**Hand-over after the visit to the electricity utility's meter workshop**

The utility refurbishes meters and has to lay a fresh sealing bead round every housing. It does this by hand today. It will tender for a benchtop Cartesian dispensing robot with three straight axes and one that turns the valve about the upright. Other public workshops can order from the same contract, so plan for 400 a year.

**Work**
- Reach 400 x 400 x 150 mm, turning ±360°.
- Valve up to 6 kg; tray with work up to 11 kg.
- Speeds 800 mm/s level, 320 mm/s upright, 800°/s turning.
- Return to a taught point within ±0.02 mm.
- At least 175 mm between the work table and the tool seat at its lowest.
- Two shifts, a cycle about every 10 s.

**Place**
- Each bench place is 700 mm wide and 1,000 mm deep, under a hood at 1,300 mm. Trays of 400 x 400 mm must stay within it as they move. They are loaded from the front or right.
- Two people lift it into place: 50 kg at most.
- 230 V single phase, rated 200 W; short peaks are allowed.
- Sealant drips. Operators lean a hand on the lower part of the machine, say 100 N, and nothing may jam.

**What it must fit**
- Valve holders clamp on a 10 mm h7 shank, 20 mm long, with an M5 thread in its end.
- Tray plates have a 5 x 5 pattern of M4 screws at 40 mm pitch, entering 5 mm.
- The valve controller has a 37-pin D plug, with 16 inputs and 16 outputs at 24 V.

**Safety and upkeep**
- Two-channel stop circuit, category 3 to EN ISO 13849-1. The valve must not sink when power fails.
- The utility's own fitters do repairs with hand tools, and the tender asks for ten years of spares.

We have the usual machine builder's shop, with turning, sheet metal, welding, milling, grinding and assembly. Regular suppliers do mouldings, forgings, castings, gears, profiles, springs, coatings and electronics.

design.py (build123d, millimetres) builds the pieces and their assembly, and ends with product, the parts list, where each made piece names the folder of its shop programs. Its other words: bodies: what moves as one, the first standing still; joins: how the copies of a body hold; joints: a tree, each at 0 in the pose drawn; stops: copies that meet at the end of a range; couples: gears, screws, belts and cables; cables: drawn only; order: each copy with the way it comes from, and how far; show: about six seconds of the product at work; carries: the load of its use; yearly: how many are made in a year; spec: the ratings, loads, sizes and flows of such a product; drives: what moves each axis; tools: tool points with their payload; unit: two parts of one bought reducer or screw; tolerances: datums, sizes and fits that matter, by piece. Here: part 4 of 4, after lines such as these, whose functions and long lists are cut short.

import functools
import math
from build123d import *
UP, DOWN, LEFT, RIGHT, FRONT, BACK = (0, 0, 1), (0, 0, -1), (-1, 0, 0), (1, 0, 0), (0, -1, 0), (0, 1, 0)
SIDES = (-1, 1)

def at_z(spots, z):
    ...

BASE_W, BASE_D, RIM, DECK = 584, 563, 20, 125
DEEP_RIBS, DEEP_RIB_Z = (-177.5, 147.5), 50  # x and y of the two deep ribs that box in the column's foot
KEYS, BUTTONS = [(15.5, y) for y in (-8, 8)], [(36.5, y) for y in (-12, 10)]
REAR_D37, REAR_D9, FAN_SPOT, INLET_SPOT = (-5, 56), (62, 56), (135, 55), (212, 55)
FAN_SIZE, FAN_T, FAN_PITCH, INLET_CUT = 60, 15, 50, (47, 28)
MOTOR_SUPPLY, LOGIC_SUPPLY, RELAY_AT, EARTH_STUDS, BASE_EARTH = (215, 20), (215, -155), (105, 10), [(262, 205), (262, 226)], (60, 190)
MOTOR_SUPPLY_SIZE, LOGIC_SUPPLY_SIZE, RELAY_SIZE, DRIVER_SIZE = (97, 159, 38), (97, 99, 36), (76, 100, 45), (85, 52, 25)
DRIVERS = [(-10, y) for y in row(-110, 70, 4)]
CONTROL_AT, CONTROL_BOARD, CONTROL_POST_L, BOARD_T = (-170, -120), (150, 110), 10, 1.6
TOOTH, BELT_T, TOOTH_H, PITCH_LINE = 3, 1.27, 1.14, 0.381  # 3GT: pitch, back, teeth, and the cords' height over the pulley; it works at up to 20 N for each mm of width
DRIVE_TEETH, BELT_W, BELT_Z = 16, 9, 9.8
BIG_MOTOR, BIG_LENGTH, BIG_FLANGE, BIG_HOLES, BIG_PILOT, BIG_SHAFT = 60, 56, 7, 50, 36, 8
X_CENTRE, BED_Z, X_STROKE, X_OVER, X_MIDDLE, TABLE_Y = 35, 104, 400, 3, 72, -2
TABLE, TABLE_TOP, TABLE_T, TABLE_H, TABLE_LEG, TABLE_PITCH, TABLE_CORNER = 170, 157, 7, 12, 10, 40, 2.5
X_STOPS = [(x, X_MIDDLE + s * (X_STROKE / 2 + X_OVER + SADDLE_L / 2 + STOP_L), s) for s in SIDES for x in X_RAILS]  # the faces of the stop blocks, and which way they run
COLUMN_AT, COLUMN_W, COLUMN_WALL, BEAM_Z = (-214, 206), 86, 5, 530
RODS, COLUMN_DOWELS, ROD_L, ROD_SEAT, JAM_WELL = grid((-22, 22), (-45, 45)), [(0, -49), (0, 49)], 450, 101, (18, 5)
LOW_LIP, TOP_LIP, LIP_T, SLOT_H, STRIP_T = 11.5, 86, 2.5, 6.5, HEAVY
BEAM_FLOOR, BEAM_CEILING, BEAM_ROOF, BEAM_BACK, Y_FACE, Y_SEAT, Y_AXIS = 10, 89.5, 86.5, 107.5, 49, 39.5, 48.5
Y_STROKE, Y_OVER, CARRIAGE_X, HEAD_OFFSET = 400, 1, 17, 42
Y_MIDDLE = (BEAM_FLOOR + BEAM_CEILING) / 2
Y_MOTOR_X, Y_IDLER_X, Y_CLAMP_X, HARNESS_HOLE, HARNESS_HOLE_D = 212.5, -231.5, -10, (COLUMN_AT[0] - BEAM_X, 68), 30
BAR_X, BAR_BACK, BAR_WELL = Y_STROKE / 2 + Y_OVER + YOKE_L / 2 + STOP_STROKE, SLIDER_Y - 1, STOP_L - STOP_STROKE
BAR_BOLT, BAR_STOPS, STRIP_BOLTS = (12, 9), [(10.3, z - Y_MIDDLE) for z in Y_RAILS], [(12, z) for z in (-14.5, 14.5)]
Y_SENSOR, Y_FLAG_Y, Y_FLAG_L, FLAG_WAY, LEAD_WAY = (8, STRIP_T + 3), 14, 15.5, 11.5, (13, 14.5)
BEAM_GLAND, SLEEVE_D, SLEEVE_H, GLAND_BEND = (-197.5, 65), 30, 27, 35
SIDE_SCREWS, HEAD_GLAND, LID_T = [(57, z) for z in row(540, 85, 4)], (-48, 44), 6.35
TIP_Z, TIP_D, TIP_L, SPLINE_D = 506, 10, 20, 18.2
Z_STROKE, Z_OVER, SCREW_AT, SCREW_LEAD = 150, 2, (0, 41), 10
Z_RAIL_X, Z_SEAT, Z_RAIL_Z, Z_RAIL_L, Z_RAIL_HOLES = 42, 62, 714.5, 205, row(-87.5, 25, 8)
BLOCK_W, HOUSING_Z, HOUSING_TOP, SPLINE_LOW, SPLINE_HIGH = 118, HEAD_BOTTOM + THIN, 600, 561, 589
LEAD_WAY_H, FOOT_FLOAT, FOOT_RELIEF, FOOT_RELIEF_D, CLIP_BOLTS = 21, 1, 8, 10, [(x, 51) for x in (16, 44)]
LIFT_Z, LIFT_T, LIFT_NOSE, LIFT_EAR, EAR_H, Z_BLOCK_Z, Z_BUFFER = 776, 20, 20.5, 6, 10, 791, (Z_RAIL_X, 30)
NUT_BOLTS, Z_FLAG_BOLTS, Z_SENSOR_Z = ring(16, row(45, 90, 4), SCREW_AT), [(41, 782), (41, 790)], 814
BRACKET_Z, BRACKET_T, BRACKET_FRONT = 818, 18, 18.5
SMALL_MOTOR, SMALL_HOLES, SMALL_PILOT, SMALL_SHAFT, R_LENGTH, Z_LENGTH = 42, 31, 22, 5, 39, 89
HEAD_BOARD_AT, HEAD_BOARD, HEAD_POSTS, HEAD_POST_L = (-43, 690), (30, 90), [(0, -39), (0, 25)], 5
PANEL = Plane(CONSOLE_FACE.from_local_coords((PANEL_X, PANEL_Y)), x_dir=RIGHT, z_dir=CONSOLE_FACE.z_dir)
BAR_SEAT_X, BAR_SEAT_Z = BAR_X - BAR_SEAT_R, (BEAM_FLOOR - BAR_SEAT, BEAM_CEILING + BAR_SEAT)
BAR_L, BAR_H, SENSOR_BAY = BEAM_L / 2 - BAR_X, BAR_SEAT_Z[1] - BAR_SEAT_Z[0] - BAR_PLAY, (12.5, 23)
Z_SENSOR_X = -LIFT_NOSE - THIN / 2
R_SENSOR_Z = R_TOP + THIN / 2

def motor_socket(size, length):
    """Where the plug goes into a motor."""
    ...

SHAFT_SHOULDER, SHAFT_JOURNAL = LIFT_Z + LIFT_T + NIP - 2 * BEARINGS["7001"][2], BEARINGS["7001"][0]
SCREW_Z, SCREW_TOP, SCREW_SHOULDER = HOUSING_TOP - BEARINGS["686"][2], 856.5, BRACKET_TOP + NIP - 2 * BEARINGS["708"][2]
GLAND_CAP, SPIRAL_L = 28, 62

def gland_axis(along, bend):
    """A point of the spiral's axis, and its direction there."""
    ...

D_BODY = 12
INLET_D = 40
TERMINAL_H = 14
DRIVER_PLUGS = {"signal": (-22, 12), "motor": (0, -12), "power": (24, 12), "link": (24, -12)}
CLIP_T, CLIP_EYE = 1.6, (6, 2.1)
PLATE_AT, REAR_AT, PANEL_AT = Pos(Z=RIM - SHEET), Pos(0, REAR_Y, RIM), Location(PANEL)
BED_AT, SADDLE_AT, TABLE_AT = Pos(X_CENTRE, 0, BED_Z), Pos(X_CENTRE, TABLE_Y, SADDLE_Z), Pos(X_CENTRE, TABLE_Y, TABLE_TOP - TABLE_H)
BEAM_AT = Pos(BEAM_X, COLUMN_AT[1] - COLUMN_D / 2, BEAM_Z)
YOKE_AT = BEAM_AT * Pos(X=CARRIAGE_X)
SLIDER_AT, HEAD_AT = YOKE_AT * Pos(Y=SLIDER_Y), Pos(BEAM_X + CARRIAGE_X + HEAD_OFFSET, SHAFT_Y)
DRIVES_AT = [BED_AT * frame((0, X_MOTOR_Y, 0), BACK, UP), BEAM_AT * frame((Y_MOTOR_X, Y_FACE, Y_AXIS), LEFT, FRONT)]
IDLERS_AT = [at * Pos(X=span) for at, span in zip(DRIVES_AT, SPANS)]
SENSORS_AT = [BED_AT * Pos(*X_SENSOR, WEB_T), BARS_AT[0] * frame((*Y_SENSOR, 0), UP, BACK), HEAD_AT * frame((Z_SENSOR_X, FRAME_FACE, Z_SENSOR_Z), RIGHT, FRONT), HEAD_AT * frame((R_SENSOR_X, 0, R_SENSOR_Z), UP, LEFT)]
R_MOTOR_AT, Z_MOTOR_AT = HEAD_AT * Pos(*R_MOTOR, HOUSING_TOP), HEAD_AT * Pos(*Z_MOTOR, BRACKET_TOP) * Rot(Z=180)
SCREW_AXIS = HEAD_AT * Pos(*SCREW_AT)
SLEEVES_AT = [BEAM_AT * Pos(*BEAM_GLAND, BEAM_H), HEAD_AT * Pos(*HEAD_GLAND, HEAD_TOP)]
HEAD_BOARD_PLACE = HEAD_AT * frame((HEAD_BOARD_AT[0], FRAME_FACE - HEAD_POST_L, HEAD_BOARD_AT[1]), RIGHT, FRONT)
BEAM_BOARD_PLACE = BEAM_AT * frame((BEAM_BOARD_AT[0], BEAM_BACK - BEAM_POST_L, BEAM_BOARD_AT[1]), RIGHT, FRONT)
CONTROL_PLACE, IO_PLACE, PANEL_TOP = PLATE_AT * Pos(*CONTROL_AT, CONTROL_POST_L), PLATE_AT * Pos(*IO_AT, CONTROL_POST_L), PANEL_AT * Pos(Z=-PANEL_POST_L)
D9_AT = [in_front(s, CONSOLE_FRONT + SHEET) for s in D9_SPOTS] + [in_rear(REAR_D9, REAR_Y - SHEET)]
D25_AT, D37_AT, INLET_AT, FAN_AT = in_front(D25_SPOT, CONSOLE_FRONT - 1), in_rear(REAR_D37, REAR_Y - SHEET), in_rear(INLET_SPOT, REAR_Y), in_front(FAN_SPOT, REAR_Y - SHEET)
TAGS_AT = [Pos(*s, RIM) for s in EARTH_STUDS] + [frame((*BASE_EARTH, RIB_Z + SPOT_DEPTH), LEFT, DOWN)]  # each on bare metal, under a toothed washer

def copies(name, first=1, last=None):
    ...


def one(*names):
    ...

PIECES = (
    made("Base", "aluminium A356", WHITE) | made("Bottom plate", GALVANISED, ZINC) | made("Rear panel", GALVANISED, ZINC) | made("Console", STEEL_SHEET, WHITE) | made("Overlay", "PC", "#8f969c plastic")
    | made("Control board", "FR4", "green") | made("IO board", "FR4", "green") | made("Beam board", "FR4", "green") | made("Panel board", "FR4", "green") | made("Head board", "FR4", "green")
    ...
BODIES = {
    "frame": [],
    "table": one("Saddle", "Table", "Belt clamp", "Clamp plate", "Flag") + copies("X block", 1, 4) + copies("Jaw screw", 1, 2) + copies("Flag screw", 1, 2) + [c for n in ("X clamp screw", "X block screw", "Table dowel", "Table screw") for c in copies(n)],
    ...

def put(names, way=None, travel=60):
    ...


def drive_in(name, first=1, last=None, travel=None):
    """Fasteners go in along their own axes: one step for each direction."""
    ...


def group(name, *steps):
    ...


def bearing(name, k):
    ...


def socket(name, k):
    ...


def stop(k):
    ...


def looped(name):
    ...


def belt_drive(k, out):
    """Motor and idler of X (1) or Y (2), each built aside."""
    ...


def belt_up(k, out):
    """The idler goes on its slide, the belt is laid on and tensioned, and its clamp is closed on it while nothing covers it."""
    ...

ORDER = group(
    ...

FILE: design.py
    [group(f"X stop {k}", put(f"Stop block-{k}"), put(stop(k), (0, -s, 0))) for k, (_, _, s) in enumerate(X_STOPS, 1)],
    group("X unit", put("X bed"), put("Lead bush", DOWN), put("@X motor", DOWN), drive_in("Drive motor screw", 1, 4, 70), put(copies("X rail", 1, 2), UP), drive_in("X rail screw"), put("@X idler", DOWN), belt_up(1, UP), put(copies("X block", 1, 4), BACK, 500),
          put("Home sensor", UP), drive_in("Sensor screw", 1, 2), [put(f"@X stop {k}", UP) for k in range(1, 5)], drive_in("Stop screw"), put("@saddle", UP), drive_in("X block screw"), drive_in("X clamp screw"),
          put(copies("Cover post", 1, 2), UP), drive_in("Post screw"), put("@cover", UP), drive_in("X cover screw"), put("Table", UP), drive_in("Table screw")),
    put("Base"), drive_in("Bed dowel"), put("@X unit", UP, 120), drive_in("Bed screw", travel=110), put("Deck bush", UP), put("Earth tag-3", DOWN, 110), put("Lock washer-3", DOWN, 110), drive_in("Earth screw", travel=110),
    belt_drive(2, FRONT),
    group("carriage", put("Slider"), drive_in("Yoke dowel"), [put(block, BACK) for block in copies("Y block", 1, 4)], drive_in("Y block screw")),  # the blocks are lined up on two short rails, and slide from these onto the beam's
    group("left stop", put("Stop bar"), put(stop(5), RIGHT), put(stop(6), RIGHT), put("Home sensor-2", BACK), drive_in("Y sensor screw")),
    group("right stop", put("Stop bar-2"), put(stop(7), LEFT), put(stop(8), LEFT)),
    group("yoke", put("Yoke"), put("Y flag", LEFT), drive_in("Flag screw", 3, 4), drive_in("Head dowel")),
    group("beam board", put("Beam board"), put(copies("Board pillar", 1, 2), BACK), drive_in("Beam board screw")),
    group("beam", put("Beam"), put("@Y motor", RIGHT, 90), drive_in("Drive motor screw", 5, 8, 80), put(copies("Y rail", 1, 2), FRONT), drive_in("Y rail screw"), put("@Y idler", LEFT), belt_up(2, FRONT), put(copies("Hole plug", 1, 6), BACK),
          put("@carriage", RIGHT, 280), drive_in("Y clamp screw"), put("@left stop", LEFT), put("@right stop", RIGHT), drive_in("Bar foot screw"), drive_in("Bar head screw"), put("@yoke", FRONT), drive_in("Yoke screw"),
          put("Beam strip", FRONT), drive_in("Strip screw"), put("@beam board", LEFT, 80), drive_in("Pillar screw"), put(copies("Tie rod"), DOWN), drive_in("Jam nut", travel=ROD_L)),
    group("column", put("Column"), drive_in("Column dowel", 3, 4)),
    drive_in("Column dowel", 1, 2), put("@column", UP), put("@beam", UP, 470), drive_in("Rod washer", travel=100), drive_in("Rod nut", travel=100),
    # The loop comes with its glands and plugs on. The plugs pass the M20 holes edgewise, and are pushed home before the left cap and the head's cover go on.
    put("Gland sleeve", UP), put("Sleeve bush", UP), put("Beam gland", UP), put("Beam cap", LEFT), put("Beam cap-2", RIGHT), drive_in("Cap screw"),
    group("sleeve", put("Spline sleeve"), put("Wiper", DOWN), put("Spline nut", UP), drive_in("Spline set screw"), put(bearing("Sleeve", 1), UP), put("Inner spacer", UP), put("Outer spacer", UP), put(bearing("Sleeve", 2), UP)),
    group("R motor", put(["R motor", "R rotor"]), put("Motor plate", UP), drive_in("Small motor screw", 1, 4), put("R pinion", UP), drive_in("Pulley set screw", 1, 2)),
    group("housing", put("Spline housing"), put("@sleeve", DOWN, 70), put("Spline retainer", DOWN), drive_in("Retainer screw", 1, 3), put("R pulley", UP),
          put("Buffer-1", UP), drive_in("Buffer screw", 1, 1), put(copies("Cable clip", 1, 2), UP), drive_in("Clip screw"), put("@R motor", LEFT), drive_in("Motor plate screw", 1, 2), looped("R belt"), put("R flag", UP), drive_in("R pulley screw"),
          group("R sensor", put("Sensor bracket"), put("Home sensor-4", LEFT), drive_in("R sensor screw")), put("@R sensor", RIGHT), drive_in("Bracket screw")),
    group("screw", put(["Ball screw", "Ball nut"]), put(bearing("Foot", 1), DOWN)),  # the foot bearing is pressed on first; it passes the lift block's bore, the R flag and the R belt, and slides into the housing
    group("lift", put("Lift block"), put(bearing("Lift", 1), UP), put(bearing("Lift", 2), UP), put("Lift retainer", UP), drive_in("Retainer screw", 4, 6), put("Spline shaft", DOWN), put("Shaft lock nut", UP),
          put("@screw", UP, 240), drive_in("Ball nut screw", travel=70), put("Z flag", LEFT), drive_in("Flag screw", 5, 6)),
    group("bracket", put("Screw bracket"), put(bearing("Screw", 1), UP), put(bearing("Screw", 2), UP), put("Screw retainer", UP), drive_in("Retainer screw", 7, 9), put("Buffer-2", DOWN), drive_in("Buffer screw", 2, 2)),
    group("Z motor", put(["Z motor", "Z rotor"]), put("Motor plate-2", UP), drive_in("Small motor screw", 5, 8), put("Z pulley", UP), drive_in("Pulley set screw", 3, 4)),
    group("Z and R unit", put("@housing"), put("@lift", UP, 140), put("@bracket", UP, 70), put("Screw lock nut", UP), put("Screw pulley", UP), drive_in("Pulley set screw", 5, 6)),
    group("head", put("Head frame"), put("Z rail", FRONT), drive_in("Z rail screw"), put("Long block", UP, 110), drive_in("Frame dowel"), put("Home sensor-3", FRONT), drive_in("Sensor screw", 3, 4),
          put(copies("Board spacer", 1, 2), FRONT), put("Head board", FRONT), drive_in("Head board screw"), put("@Z and R unit", FRONT), drive_in("Frame screw"), put("Lift shim", RIGHT), drive_in("Z block screw"),
          put("@Z motor", FRONT), drive_in("Motor plate screw", 3, 4), looped("Z belt"), put("Head back", BACK), drive_in("Back screw")),
    put("@head", FRONT), drive_in("Head screw", travel=120), put("Head lid", UP), drive_in("Lid screw"), put("Gland sleeve-2", UP), put("Sleeve bush-2", UP), put("Head gland", UP),
    put("Head floor", DOWN), drive_in("Floor screw"), drive_in("Lip screw"), put("Head cover", FRONT, 130), drive_in("Side screw"),
    group("panel", put("Panel board"), put(["Display", "Key-1", "Key-2"], PANEL.z_dir)),
    group("console", put("Console"), drive_in("Console nut", travel=20), drive_in("Panel post"), put("@panel", -PANEL.z_dir, 25), drive_in("Panel screw", travel=25), put("Overlay", PANEL.z_dir), put(copies("Button", 1, 2), PANEL.z_dir), drive_in("Button nut", travel=25),
          put(socket("D9", 1), BACK, 90), put(socket("D9", 2), BACK, 90), put(socket("Pendant", 1), FRONT), put(copies("Jack post", 1, 6), FRONT)),
    put("@console", FRONT), drive_in("Console screw", travel=25),
    group("rear panel", put("Rear panel"), drive_in("Rear nut"), put(socket("D9", 3), FRONT), put(socket("IO", 1), FRONT), put(copies("Jack post", 7, 10), BACK), put("Mains inlet", BACK), put("Fan", FRONT), drive_in("Fan screw"), drive_in("Fan nut")),
    group("controller", put("Bottom plate"), drive_in("Control post"), drive_in("Earth stud"), put(copies("Earth tag", 1, 2), UP), put(copies("Lock washer", 1, 2), UP), drive_in("Earth nut"), put(["Motor supply", "Logic supply", "Safety relay", *copies("Driver", 1, 4)], UP), drive_in("Unit screw"),
          put(["Control board", "IO board"], UP), drive_in("Control screw"), put("@rear panel", UP, 90), drive_in("Rear screw")),
    put("@controller", DOWN, 110), drive_in("Plate screw"), drive_in("Console lip screw"), put(copies("Foot", 1, 4), DOWN), drive_in("Foot screw"))["steps"]

# Self-clinching nuts, posts and studs stand as pressed, simplified. The stiffener is spot-welded every 50 mm along both brims, before painting.
JOINS = ([["Cover stiffener-1", "X cover-1", "weld"]] + [[c, "Console-1", "press"] for c in copies("Console nut") + copies("Panel post")] + [[c, "Rear panel-1", "press"] for c in copies("Rear nut")] + [[c, "Bottom plate-1", "press"] for c in copies("Control post") + copies("Earth stud")]
         + [[c, host, "press"] for host, pins in (("Saddle-1", copies("Table dowel")), ("Base-1", copies("Bed dowel") + copies("Column dowel", 1, 2)), ("Column-1", copies("Column dowel", 3, 4)), ("Slider-1", copies("Yoke dowel")), ("Yoke-1", copies("Head dowel")), ("Head frame-1", copies("Frame dowel"))) for c in pins]
         + [["Overlay-1", "Console-1", "glue"], ["Mains inlet-1", "Rear panel-1", "snap"], ["Wiper-1", "Spline sleeve-1", "press"], ["Foot bearing inner-1", "Ball screw-1", "press"], ["Lead bush-1", "X bed-1", "press"], ["Deck bush-1", "Base-1", "press"]]
         + [[c, "Beam-1", "press"] for c in copies("Hole plug", 1, 6)] + [[*reversed(stop(k)), "glue"] for k in range(1, 9)]
         + [[f"Sleeve bush-{k}", f"Gland sleeve-{k}", "press"] for k in (1, 2)] + [[c, "Panel board-1", "solder"] for c in one("Display", "Key-1", "Key-2")]
         + [[*reversed(socket(name, k)), "crimp"] for name, k in (("D9", 1), ("D9", 2), ("D9", 3), ("Pendant", 1), ("IO", 1))])


# ---- Cables
def point(place, *spot):
    return (place * Pos(*spot)).position


def lead(d, colour, body, *corners):
    """A cable along straight runs, with bends of three and a half diameters' radius."""
    corners = [Vector(c) for c in corners]
    ways = [(b - a).normalized() for a, b in zip(corners, corners[1:])]
    through = [(corners[0], ways[0])]
    for corner, a, b in zip(corners[1:], ways, ways[1:]):
        back = 3.5 * d * math.tan(math.radians(a.get_angle(b)) / 2)
        through += [(corner - a * back, a), (corner + b * back, b)]
    through.append((corners[-1], ways[-1]))
    return {"d": d, "finish": f"{colour} rubber", "through": [[body, [round(v, 2) for v in p], [round(v, 4) for v in way]] for p, way in through]}


def raised(spot, z):
    return Vector(spot).X, Vector(spot).Y, z


def bridge(d, colour, a, z, *rest):
    """A lead that rises from plug a to height z, runs through the spots between, and comes down on the last."""
    return lead(d, colour, "frame", a, raised(a, z), *[(*s, z) for s in rest[:-1]], raised(rest[-1], z), rest[-1])


CONTROL_PLUGS = {"X": (66, -33), "Y": (66, -11), "Z": (66, 11), "R": (66, 33), "switch box": (-52, -47), "COM": (-32.5, -47), "panel": (-15, -47), "pendant": (20, -47), "X home": (42, -47),
                 "power": (57, 47), "fan": (45, 47), "safety": (22, 47), "interlock": (-14, 47), "motor rail": (-30, 47), "IO": (-48, 47), "head": (-66, 24), "Y home": (-66, 2)}
IO_PLUGS = {"field": (0, 38), "link": (-11, -38)}
BEAM_PLUGS = {"loop": (0, 14), "Z": (-10, -1), "R": (9, -1), "head": (0, -14)}
HEAD_PLUGS = {"loop": (0, 37), "Z motor": (0, 14), "Z home": (7, 2), "R home": (-6, -10), "R motor": (0, -24)}
PANEL_PLUGS = {"control": (0, 19), "buttons": (0, -19)}
control = lambda name: point(CONTROL_PLACE, *CONTROL_PLUGS[name], BOARD_T)
on_io_board = lambda name: point(IO_PLACE, *IO_PLUGS[name], BOARD_T)
on_beam_board = lambda name: point(BEAM_BOARD_PLACE, *BEAM_PLUGS[name], BOARD_T)
on_head_board = lambda name: point(HEAD_BOARD_PLACE, *HEAD_PLUGS[name], BOARD_T)
on_panel_board = lambda name, dx=0, z=0: point(PANEL_TOP, PANEL_PLUGS[name][0] + dx, PANEL_PLUGS[name][1], -BOARD_T - z)
driver = lambda k, name: point(Pos(*DRIVERS[k], RIM), *DRIVER_PLUGS[name], DRIVER_SIZE[2])
relay = lambda x, y: point(Pos(*RELAY_AT, RIM), x, y, RELAY_SIZE[2])
motor_supply = lambda x, out=0, up=0: point(Pos(*MOTOR_SUPPLY, RIM), x, MOTOR_SUPPLY_SIZE[1] / 2 + out, TERMINAL_H / 2 + up)
logic_supply = lambda x, out=0, up=0: point(Pos(*LOGIC_SUPPLY, RIM), x, LOGIC_SUPPLY_SIZE[1] / 2 + out, TERMINAL_H / 2 + up)
inlet = lambda x, y, out=0: point(INLET_AT, x, y, -INLET_D - out)
tag = lambda k: point(TAGS_AT[k], -14, 0, 2.2)
CLIPPED_Y, CLIPPED_Z = CLIP_BOLTS[0][1] + CLIP_EYE[0], HOUSING_TOP + CLIP_EYE[1]
head = lambda *spot: point(HEAD_AT, *spot)
in_beam = lambda *spot: point(BEAM_AT, *spot)
GLAND_AT, UNDER_RIB, BAY_FRONT, BAY_REAR = SLEEVES_AT[0].position, DEEP_RIB_Z - 9, -30, 120
Y_LEAD = (-BAR_X - LEAD_WAY[0] - 2.2, LEAD_WAY[1] + 1.7)


def up_the_column(start, lane):
    """From a plug on the bottom plate through a service loop, under the deep rib and through the deck."""
    x, y, z = COLUMN_AT[0] + 5 * (lane - 2), COLUMN_AT[1], 62 + 4.5 * lane
    return [start, raised(start, z), *at_z([(-85, BAY_REAR), (-130, BAY_REAR), (-130, BAY_FRONT), (x, BAY_FRONT), (x, 20)], z), (x, BAY_REAR, UNDER_RIB), (x, y, UNDER_RIB), (x, y, DECK + 25)]


def into_the_beam(start, lane, z):
    way = up_the_column(start, lane)
    x, y = way[-1][0], in_beam(*HARNESS_HOLE, 0).Y
    return [*way, (x, y, DECK + 110), (x, y, z)]


def to_beam_board(colour, start, lane, plug):
    return lead(3.2, colour, "frame", *into_the_beam(start, lane, on_beam_board(plug).Z), on_beam_board(plug))


def service_loop(plug, z, side):
    """The turn of a lead that runs past its plug and comes back to it."""
    return [(plug.X + side, BAY_FRONT - 15, z), (plug.X, BAY_FRONT - 15, z)]


def from_socket(d, place, pins_out, plug, *between):
    """From the back of a D socket to its plug on the control board."""
    return lead(d, "grey", "frame", point(place, 0, 0, -D_BODY), point(place, 0, 0, -D_BODY - pins_out), *between, raised(plug, between[-1][2]), plug)


def loop():
    tip, way = gland_axis(SPIRAL_L, GLAND_BEND)
    start, end = GLAND_AT + Vector(0, 0, SLEEVE_H), point(SLEEVES_AT[1], 0, 0, SLEEVE_H)
    plug = point(HEAD_BOARD_PLACE, 0, HEAD_BOARD[1] / 2, BOARD_T + 4.8)
    through = [("frame", start - Vector(0, 0, 9), UP), ("frame", start + Vector(0, 0, GLAND_CAP), UP), ("frame", start + tip, way), ("frame", (-253, 192, 884), (0, -0.17, 1)), ("head", (-97, 145, 1081), (1, -0.2, 0)),
               ("head", end + Vector(0, 0, GLAND_CAP + SPIRAL_L), DOWN), ("head", head(*HEAD_GLAND, BRACKET_Z - 5), DOWN), ("head", plug, DOWN)]
    return {"d": 9, "finish": "black rubber", "through": [[body, [round(v, 2) for v in p], [round(v, 4) for v in way]] for body, p, way in through]}


# Supply rails
#   Mains, 100 to 240 V, 200 VA: inlet with fuse, two-pole switch and filter -> motor supply -> logic supply (L, N and PE in one cord); inlet -> earth stud on the bottom plate; second stud -> base.
#   Console, rear panel, bed and beam are bonded by their screws in bare threads. Head and table carry 24 V at most.
#   24 V for the motors, 6.5 A steadily and 15.6 A for 5 s: motor supply -> the safety relay's two paths of 8 A (1 mm2): drivers Y and Z with the brake, 6.4 A at most; drivers R and X, 4.6 A at most.
#     All four axes at rated force and top speed give 180 W and draw 258 W, for the 0.15 s of a ramp; at steady speed they draw under 110 W. The phases take 2.4 A at most, on 0.3 mm2 cores.
#   24 V 2 A: logic supply -> control board, which feeds the safety relay, the fan and the pendant through fuses that reset themselves.
#   5 V 1 A, made on the control board: the drivers' signals and the home sensors. 3.3 V 0.5 A, likewise: processor, panel and the IO board's logic.
#   The IO board's 16 inputs and 16 outputs (rear D37) lie behind optocouplers, on the user's own 24 V and 0 V.
# Stop chain, two channels from the safety relay and back: stop button of the switch box (D9) -> stop button of the pendant (D25) -> interlock (rear D9).
#   When one opens, the relay tells the processor, which brakes all axes within 0.13 s; after 0.3 s it cuts the motor rail, whatever the processor does.
#   It stays off until the reset button of the switch box is pressed and let go, and doesn't reset with a welded contact or a short between the channels. The processor reads back its contacts and the rail.
#   Switch box, pendant and the bypass plugs that close the chain at empty sockets are packed with every robot.
# Z brake: it is fed from the Z driver's own supply terminals, and held open only while the processor and that driver's ready output both allow it.
# Fan: its own plug. Panel: a nine-core lead from the control board; the two buttons plug into the panel board. Only the four drivers' plugs are alike on the control board.
# X motor: driver 1, by its own lead. Y motor: driver 2, up the column and along the beam; it is plugged before it slides in. Z and R motors: drivers 3 and 4, up the column to the beam board, through the loop to the head board.
# Z brake, Z and R home sensors: the control board's head plug, by the same way. X and Y home sensors: their own plugs. The motors run open loop: there are no encoders.
# Each lead that leaves the bottom plate has a service loop, so that it is plugged with the plate lying 250 below the base. Plugs and ties are not drawn
X_SOCKET, Y_SOCKET = [point(at, *motor_socket(BIG_MOTOR, BIG_LENGTH)) for at in DRIVES_AT]
CABLES = [
    lead(5, "black", "frame", inlet(-12, 0), inlet(-12, 0, 22), motor_supply(30, 22), motor_supply(30)),
    lead(5, "black", "frame", motor_supply(14), motor_supply(14, 20), motor_supply(14, 20, 42), logic_supply(14, 22, 42), logic_supply(14, 22), logic_supply(14)),
    lead(2.5, "#7fb530", "frame", inlet(0, -9), inlet(0, -9, 26), (INLET_SPOT[0], tag(0).Y, tag(0).Z), tag(0)),
    lead(2.5, "#7fb530", "frame", tag(1), tag(1) - Vector(11, 0, 0), raised(tag(1) - Vector(11, 0, 0), tag(2).Z - 3), *at_z([(120, tag(1).Y), (120, 205), (225, 205), (225, 180), (130, 180)], tag(2).Z - 3), tag(2) + Vector(8, 0, -3), tag(2)),
    lead(4.5, "red", "frame", motor_supply(-28), motor_supply(-28, 18), motor_supply(-28, 18, 56), raised(relay(24, 40), RIM + 63), relay(24, 40)),
    bridge(4, "red", relay(-8, 40), 86, driver(1, "power")), bridge(4, "red", driver(1, "link"), 62, (40, -5), driver(2, "power")), bridge(2.5, "red", driver(2, "link"), 56, control("motor rail")),
    bridge(4, "red", relay(-24, 40), 81, driver(3, "power")), bridge(4, "red", driver(3, "link"), 68, (55, -5), driver(0, "power")),
    lead(3.5, "orange", "frame", logic_supply(-28), logic_supply(-28, 28), logic_supply(-28, 28, 45), raised(control("power"), RIM + 52), control("power")),
    bridge(5, "yellow", control("safety"), 91, relay(-8, -40)),
    *[bridge(3, "grey", control(axis), 57 + 3.5 * k, driver(k, "signal")) for k, axis in enumerate("XYZR")],
    lead(4, "blue", "frame", driver(0, "motor"), raised(driver(0, "motor"), 62), *at_z([(60, -90), (150, -90), (150, -135), (X_CENTRE, -135)], 62), X_SOCKET + Vector(0, 16, 0), X_SOCKET),

    bridge(2, "grey", control("X home"), 86, (-100, BAY_FRONT), (-60, BAY_FRONT), SENSORS_AT[0].position),
    lead(2, "grey", "frame", *up_the_column(control("Y home"), 0), in_beam(*Y_LEAD, -60), in_beam(*Y_LEAD, Y_MIDDLE - 11.5), in_beam(Y_LEAD[0] + 6, Y_LEAD[1], Y_MIDDLE - 5.5)),
    to_beam_board("blue", driver(2, "motor"), 1, "Z"), to_beam_board("grey", control("head"), 2, "head"), to_beam_board("blue", driver(3, "motor"), 3, "R"),
    lead(4, "blue", "frame", *into_the_beam(driver(1, "motor"), 4, BEAM_Z + 27), in_beam(-120, HARNESS_HOLE[1], 27), Y_SOCKET - Vector(60, 0, 0), Y_SOCKET),
    lead(6, "black", "frame", on_beam_board("loop"), raised(GLAND_AT, on_beam_board("loop").Z), GLAND_AT + Vector(0, 0, SLEEVE_H - 9)),  # the loop's cores, out of their jacket
    loop(),
    lead(4, "blue", "head", point(Z_MOTOR_AT, *motor_socket(SMALL_MOTOR, Z_LENGTH)) - Vector(0, 0, 3.5), on_head_board("Z motor") + Vector(0, -34, 0), on_head_board("Z motor")),
    lead(4, "blue", "head", point(R_MOTOR_AT, *motor_socket(SMALL_MOTOR, R_LENGTH)) - Vector(5, 0, 0), head(-64.2, 13, 566.5), head(-64.2, 11, 640), on_head_board("R motor") + Vector(0, -40, 0), on_head_board("R motor")),
    lead(2, "grey", "head", head(Z_SENSOR_X - 4, 59.3, Z_SENSOR_Z - 3), head(Z_SENSOR_X - 4, 59.3, 795), head(-36, 38, 760), on_head_board("Z home") + Vector(0, -16, 0), on_head_board("Z home")),
    lead(2, "grey", "head", SENSORS_AT[3].position, head(56, 0, R_SENSOR_Z), head(56, 20, R_SENSOR_Z), head(56, 42, CLIPPED_Z), head(56, CLIPPED_Y, CLIPPED_Z), head(-14, CLIPPED_Y, CLIPPED_Z), head(-24.3, 58, 616), head(-24.3, 58, 631),
         head(-34, 36, 642), on_head_board("R home") + Vector(15, -18.4, 0), on_head_board("R home") + Vector(0, -18.4, 0), on_head_board("R home")),
    from_socket(3.5, D9_AT[0], 13, control("switch box"), (-215, -300, 68), (-215, -255, 68), *service_loop(control("switch box"), 68, -32)),
    from_socket(3, D9_AT[1], 12, control("COM"), (-204, -298, 52), (-204, -255, 52), *service_loop(control("COM"), 52, 28)),
    from_socket(4, D25_AT, 75, control("pendant"), (-110, -210, 52), *service_loop(control("pendant"), 52, 32)),
    from_socket(5, D37_AT, 30, on_io_board("field"), (-50, 228, 56)), from_socket(3, D9_AT[2], 45, control("interlock"), (40, 170, UNDER_RIB), (-70, 135, UNDER_RIB), (-120, 100, 50)),
    lead(3, "grey", "frame", on_io_board("link"), raised(on_io_board("link"), UNDER_RIB + 2), (-130, 110, UNDER_RIB + 2), raised(control("IO"), 46), control("IO")),
    *[lead(1.4, colour, "frame", point(FAN_AT, -28, 19 + s, FAN_T), point(FAN_AT, -28, 19 + s, FAN_T + 30), (60, 162, UNDER_RIB + 4 + s), (-60, 133, UNDER_RIB + 4 + s), (-100, 90, 54 + s), raised(plug, 54 + s), plug)
      for s, colour in zip(SIDES, ("black", "red")) for plug in [control("fan") - Vector(s, 0, 0)]],
    lead(4, "grey", "frame", on_panel_board("control"), on_panel_board("control", 0, 36), (-190, -255, 62), *service_loop(control("panel"), 62, 32), raised(control("panel"), 62), control("panel")),
    *[lead(1.2, "grey", "frame", point(PANEL_AT, x, y, -16), point(PANEL_AT, x, y, -26 - 2 * k), on_panel_board("buttons", 3 - 2 * k, 16.4 + 2 * k), on_panel_board("buttons", 3 - 2 * k)) for k, (x, y) in enumerate((x + 1.5 * s, y) for x, y in BUTTONS for s in SIDES)],
]

X_RANGE = [X_MIDDLE - TABLE_Y + s * (X_STROKE / 2 + X_OVER) for s in SIDES]
Y_RANGE = [s * (Y_STROKE / 2 + Y_OVER) - CARRIAGE_X for s in SIDES]
Z_RANGE = [-Z_STROKE - Z_OVER, Z_OVER]


def hinge(name, on, place, **more):
    return {"name": name, "type": "hinge", "on": on, "moves": name, "at": list(place.position), "axis": [round(v, 6) for v in Plane(place).z_dir], **more}


product = {
    "name": "Benchtop Cartesian dispensing robot, four axes",
    "yearly": 400,
    "pieces": PIECES,
    "bodies": BODIES,
    "joins": JOINS,
    "joints": [
        {"name": "X", "type": "slide", "on": "frame", "moves": "table", "at": list(SADDLE_AT.position), "axis": list(BACK), "range": X_RANGE},
        {"name": "Y", "type": "slide", "on": "frame", "moves": "head", "at": list(point(YOKE_AT, 0, Y_SEAT, Y_AXIS)), "axis": list(RIGHT), "range": Y_RANGE},
        {"name": "Z", "type": "slide", "on": "head", "moves": "lift", "at": list(head(Z_RAIL_X, Z_SEAT, Z_BLOCK_Z)), "axis": list(UP), "range": Z_RANGE},
        {"name": "R", "type": "hinge", "on": "lift", "moves": "shaft", "at": list(head(0, 0, SHAFT_SHOULDER)), "axis": list(UP), "range": [-360, 360]},
        hinge("X rotor", "frame", DRIVES_AT[0]), hinge("X idler", "frame", IDLERS_AT[0] * Pos(Z=BELT_Z)), hinge("Y rotor", "frame", DRIVES_AT[1]), hinge("Y idler", "frame", IDLERS_AT[1] * Pos(Z=BELT_Z)),
        hinge("ball screw", "head", SCREW_AXIS * Pos(Z=SCREW_SHOULDER)), hinge("Z rotor", "head", Z_MOTOR_AT), hinge("sleeve", "head", HEAD_AT * Pos(Z=SPLINE_HIGH)), hinge("R rotor", "head", R_MOTOR_AT)],
    "stops": [{"joint": joint, "at": end, "between": [moving, fixed]} for joint, ends, moving, stops in (("X", X_RANGE, "Saddle-1", one("Stop-1", "Stop-3")), ("Y", Y_RANGE, "Yoke-1", one("Stop-5", "Stop-7")), ("Z", Z_RANGE, "Lift block-1", copies("Buffer", 1, 2))) for end, fixed in zip(ends, stops)],
    "couples": [
        # Turning forward, a motor pays its clamped run out toward the idler: X goes back, with its axis, and Y goes left, against it.
        *[c for k, axis, sense in ((1, "X", 1), (2, "Y", -1)) for c in (
            {"follows": f"{axis} rotor", "drive": axis, "ratio": sense * 360 / DRIVE_TEETH / TOOTH, "between": [f"Drive pulley-{k}", f"Belt clamp-{k}"], "belt": f"{axis} belt-1"},
            {"follows": f"{axis} idler", "drive": f"{axis} rotor", "between": [f"Idler wheel-{k}", f"Drive pulley-{k}"], "belt": f"{axis} belt-1"})],
        {"follows": "ball screw", "drive": "Z", "ratio": -360 / SCREW_LEAD, "between": ["Ball screw-1", "Ball nut-1"], "unit": True},
        {"follows": "Z rotor", "drive": "ball screw", "between": ["Z pulley-1", "Screw pulley-1"], "belt": "Z belt-1"},
        {"follows": "sleeve", "drive": "R", "ratio": 1, "between": ["Spline nut-1", "Spline shaft-1"]},
        {"follows": "R rotor", "drive": "sleeve", "between": ["R pinion-1", "R pulley-1"], "belt": "R belt-1"}],
    # Rated is what a motor gives at top speed, peak near standstill: 0.6 and 1.1 N m on 48 mm a turn; 0.3 and 0.5 N m on 13.3 mm a turn, at 90 %; 0.26 and 0.3 N m through 4 to 1, at 96 %.
    "drives": [{"joint": "X", "by": ["Drive motor-1", "Drive rotor-1"], "rated": 78, "peak": 144, "speed": 800}, {"joint": "Y", "by": ["Drive motor-2", "Drive rotor-2"], "rated": 78, "peak": 144, "speed": 800},
               {"joint": "Z", "by": ["Z motor-1", "Z rotor-1"], "rated": 127, "peak": 212, "speed": 320, "brake": True}, {"joint": "R", "by": ["R motor-1", "R rotor-1"], "rated": 1.0, "peak": 1.15, "speed": 800}],
    "tools": [{"on": "Spline shaft-1", "at": list(head(0, 0, TIP_Z)), "payload_kg": 6}, {"on": "Table-1", "at": [X_CENTRE, TABLE_Y, TABLE_TOP], "payload_kg": 11}],
    "carries": [{"on": ["Table-1"], "newtons": 108}, {"on": ["Spline shaft-1"], "newtons": 59}],
    # A stop bar slides in between its seats, and its head screw draws the roof down by the play
    "tolerances": {"Beam": {"features": [{"at": [s * (BAR_X + 4), BAR_BACK, z], "place": 0.035} for s in SIDES for z in BAR_SEAT_Z]},
                   "Stop bar": {"datums": [[BAR_BOLT[0], STRIP_T, 0], [4, BAR_BOLT[1], -BAR_H / 2], [BAR_L, BAR_BOLT[1], 0]], "features": [{"at": [4, BAR_BOLT[1], BAR_H / 2], "place": 0.02}]}},
    "cables": CABLES,
    "order": ORDER,
    "show": [{"move": {"X": -60, "Y": -150}, "seconds": 0.8}, {"move": {"Z": -145}, "seconds": 0.7}, {"move": {"Y": 110}, "seconds": 1}, {"move": {"R": 90}, "seconds": 0.3}, {"move": {"X": 210}, "seconds": 1}, {"move": {"R": 180}, "seconds": 0.3},
             {"move": {"Y": -150}, "seconds": 1}, {"move": {"R": 270}, "seconds": 0.3}, {"move": {"X": -60}, "seconds": 1}, {"move": {"Z": 0}, "seconds": 0.6}, {"move": {"X": 0, "Y": 0, "R": 0}, "seconds": 0.8}],
    "spec": {"size": [BASE_W, None, None], "grams": 42000, "volts": 230, "watts": 200, "mates": [["Spline shaft-1", "M5"], ["Table-1", "M4"]]},
}
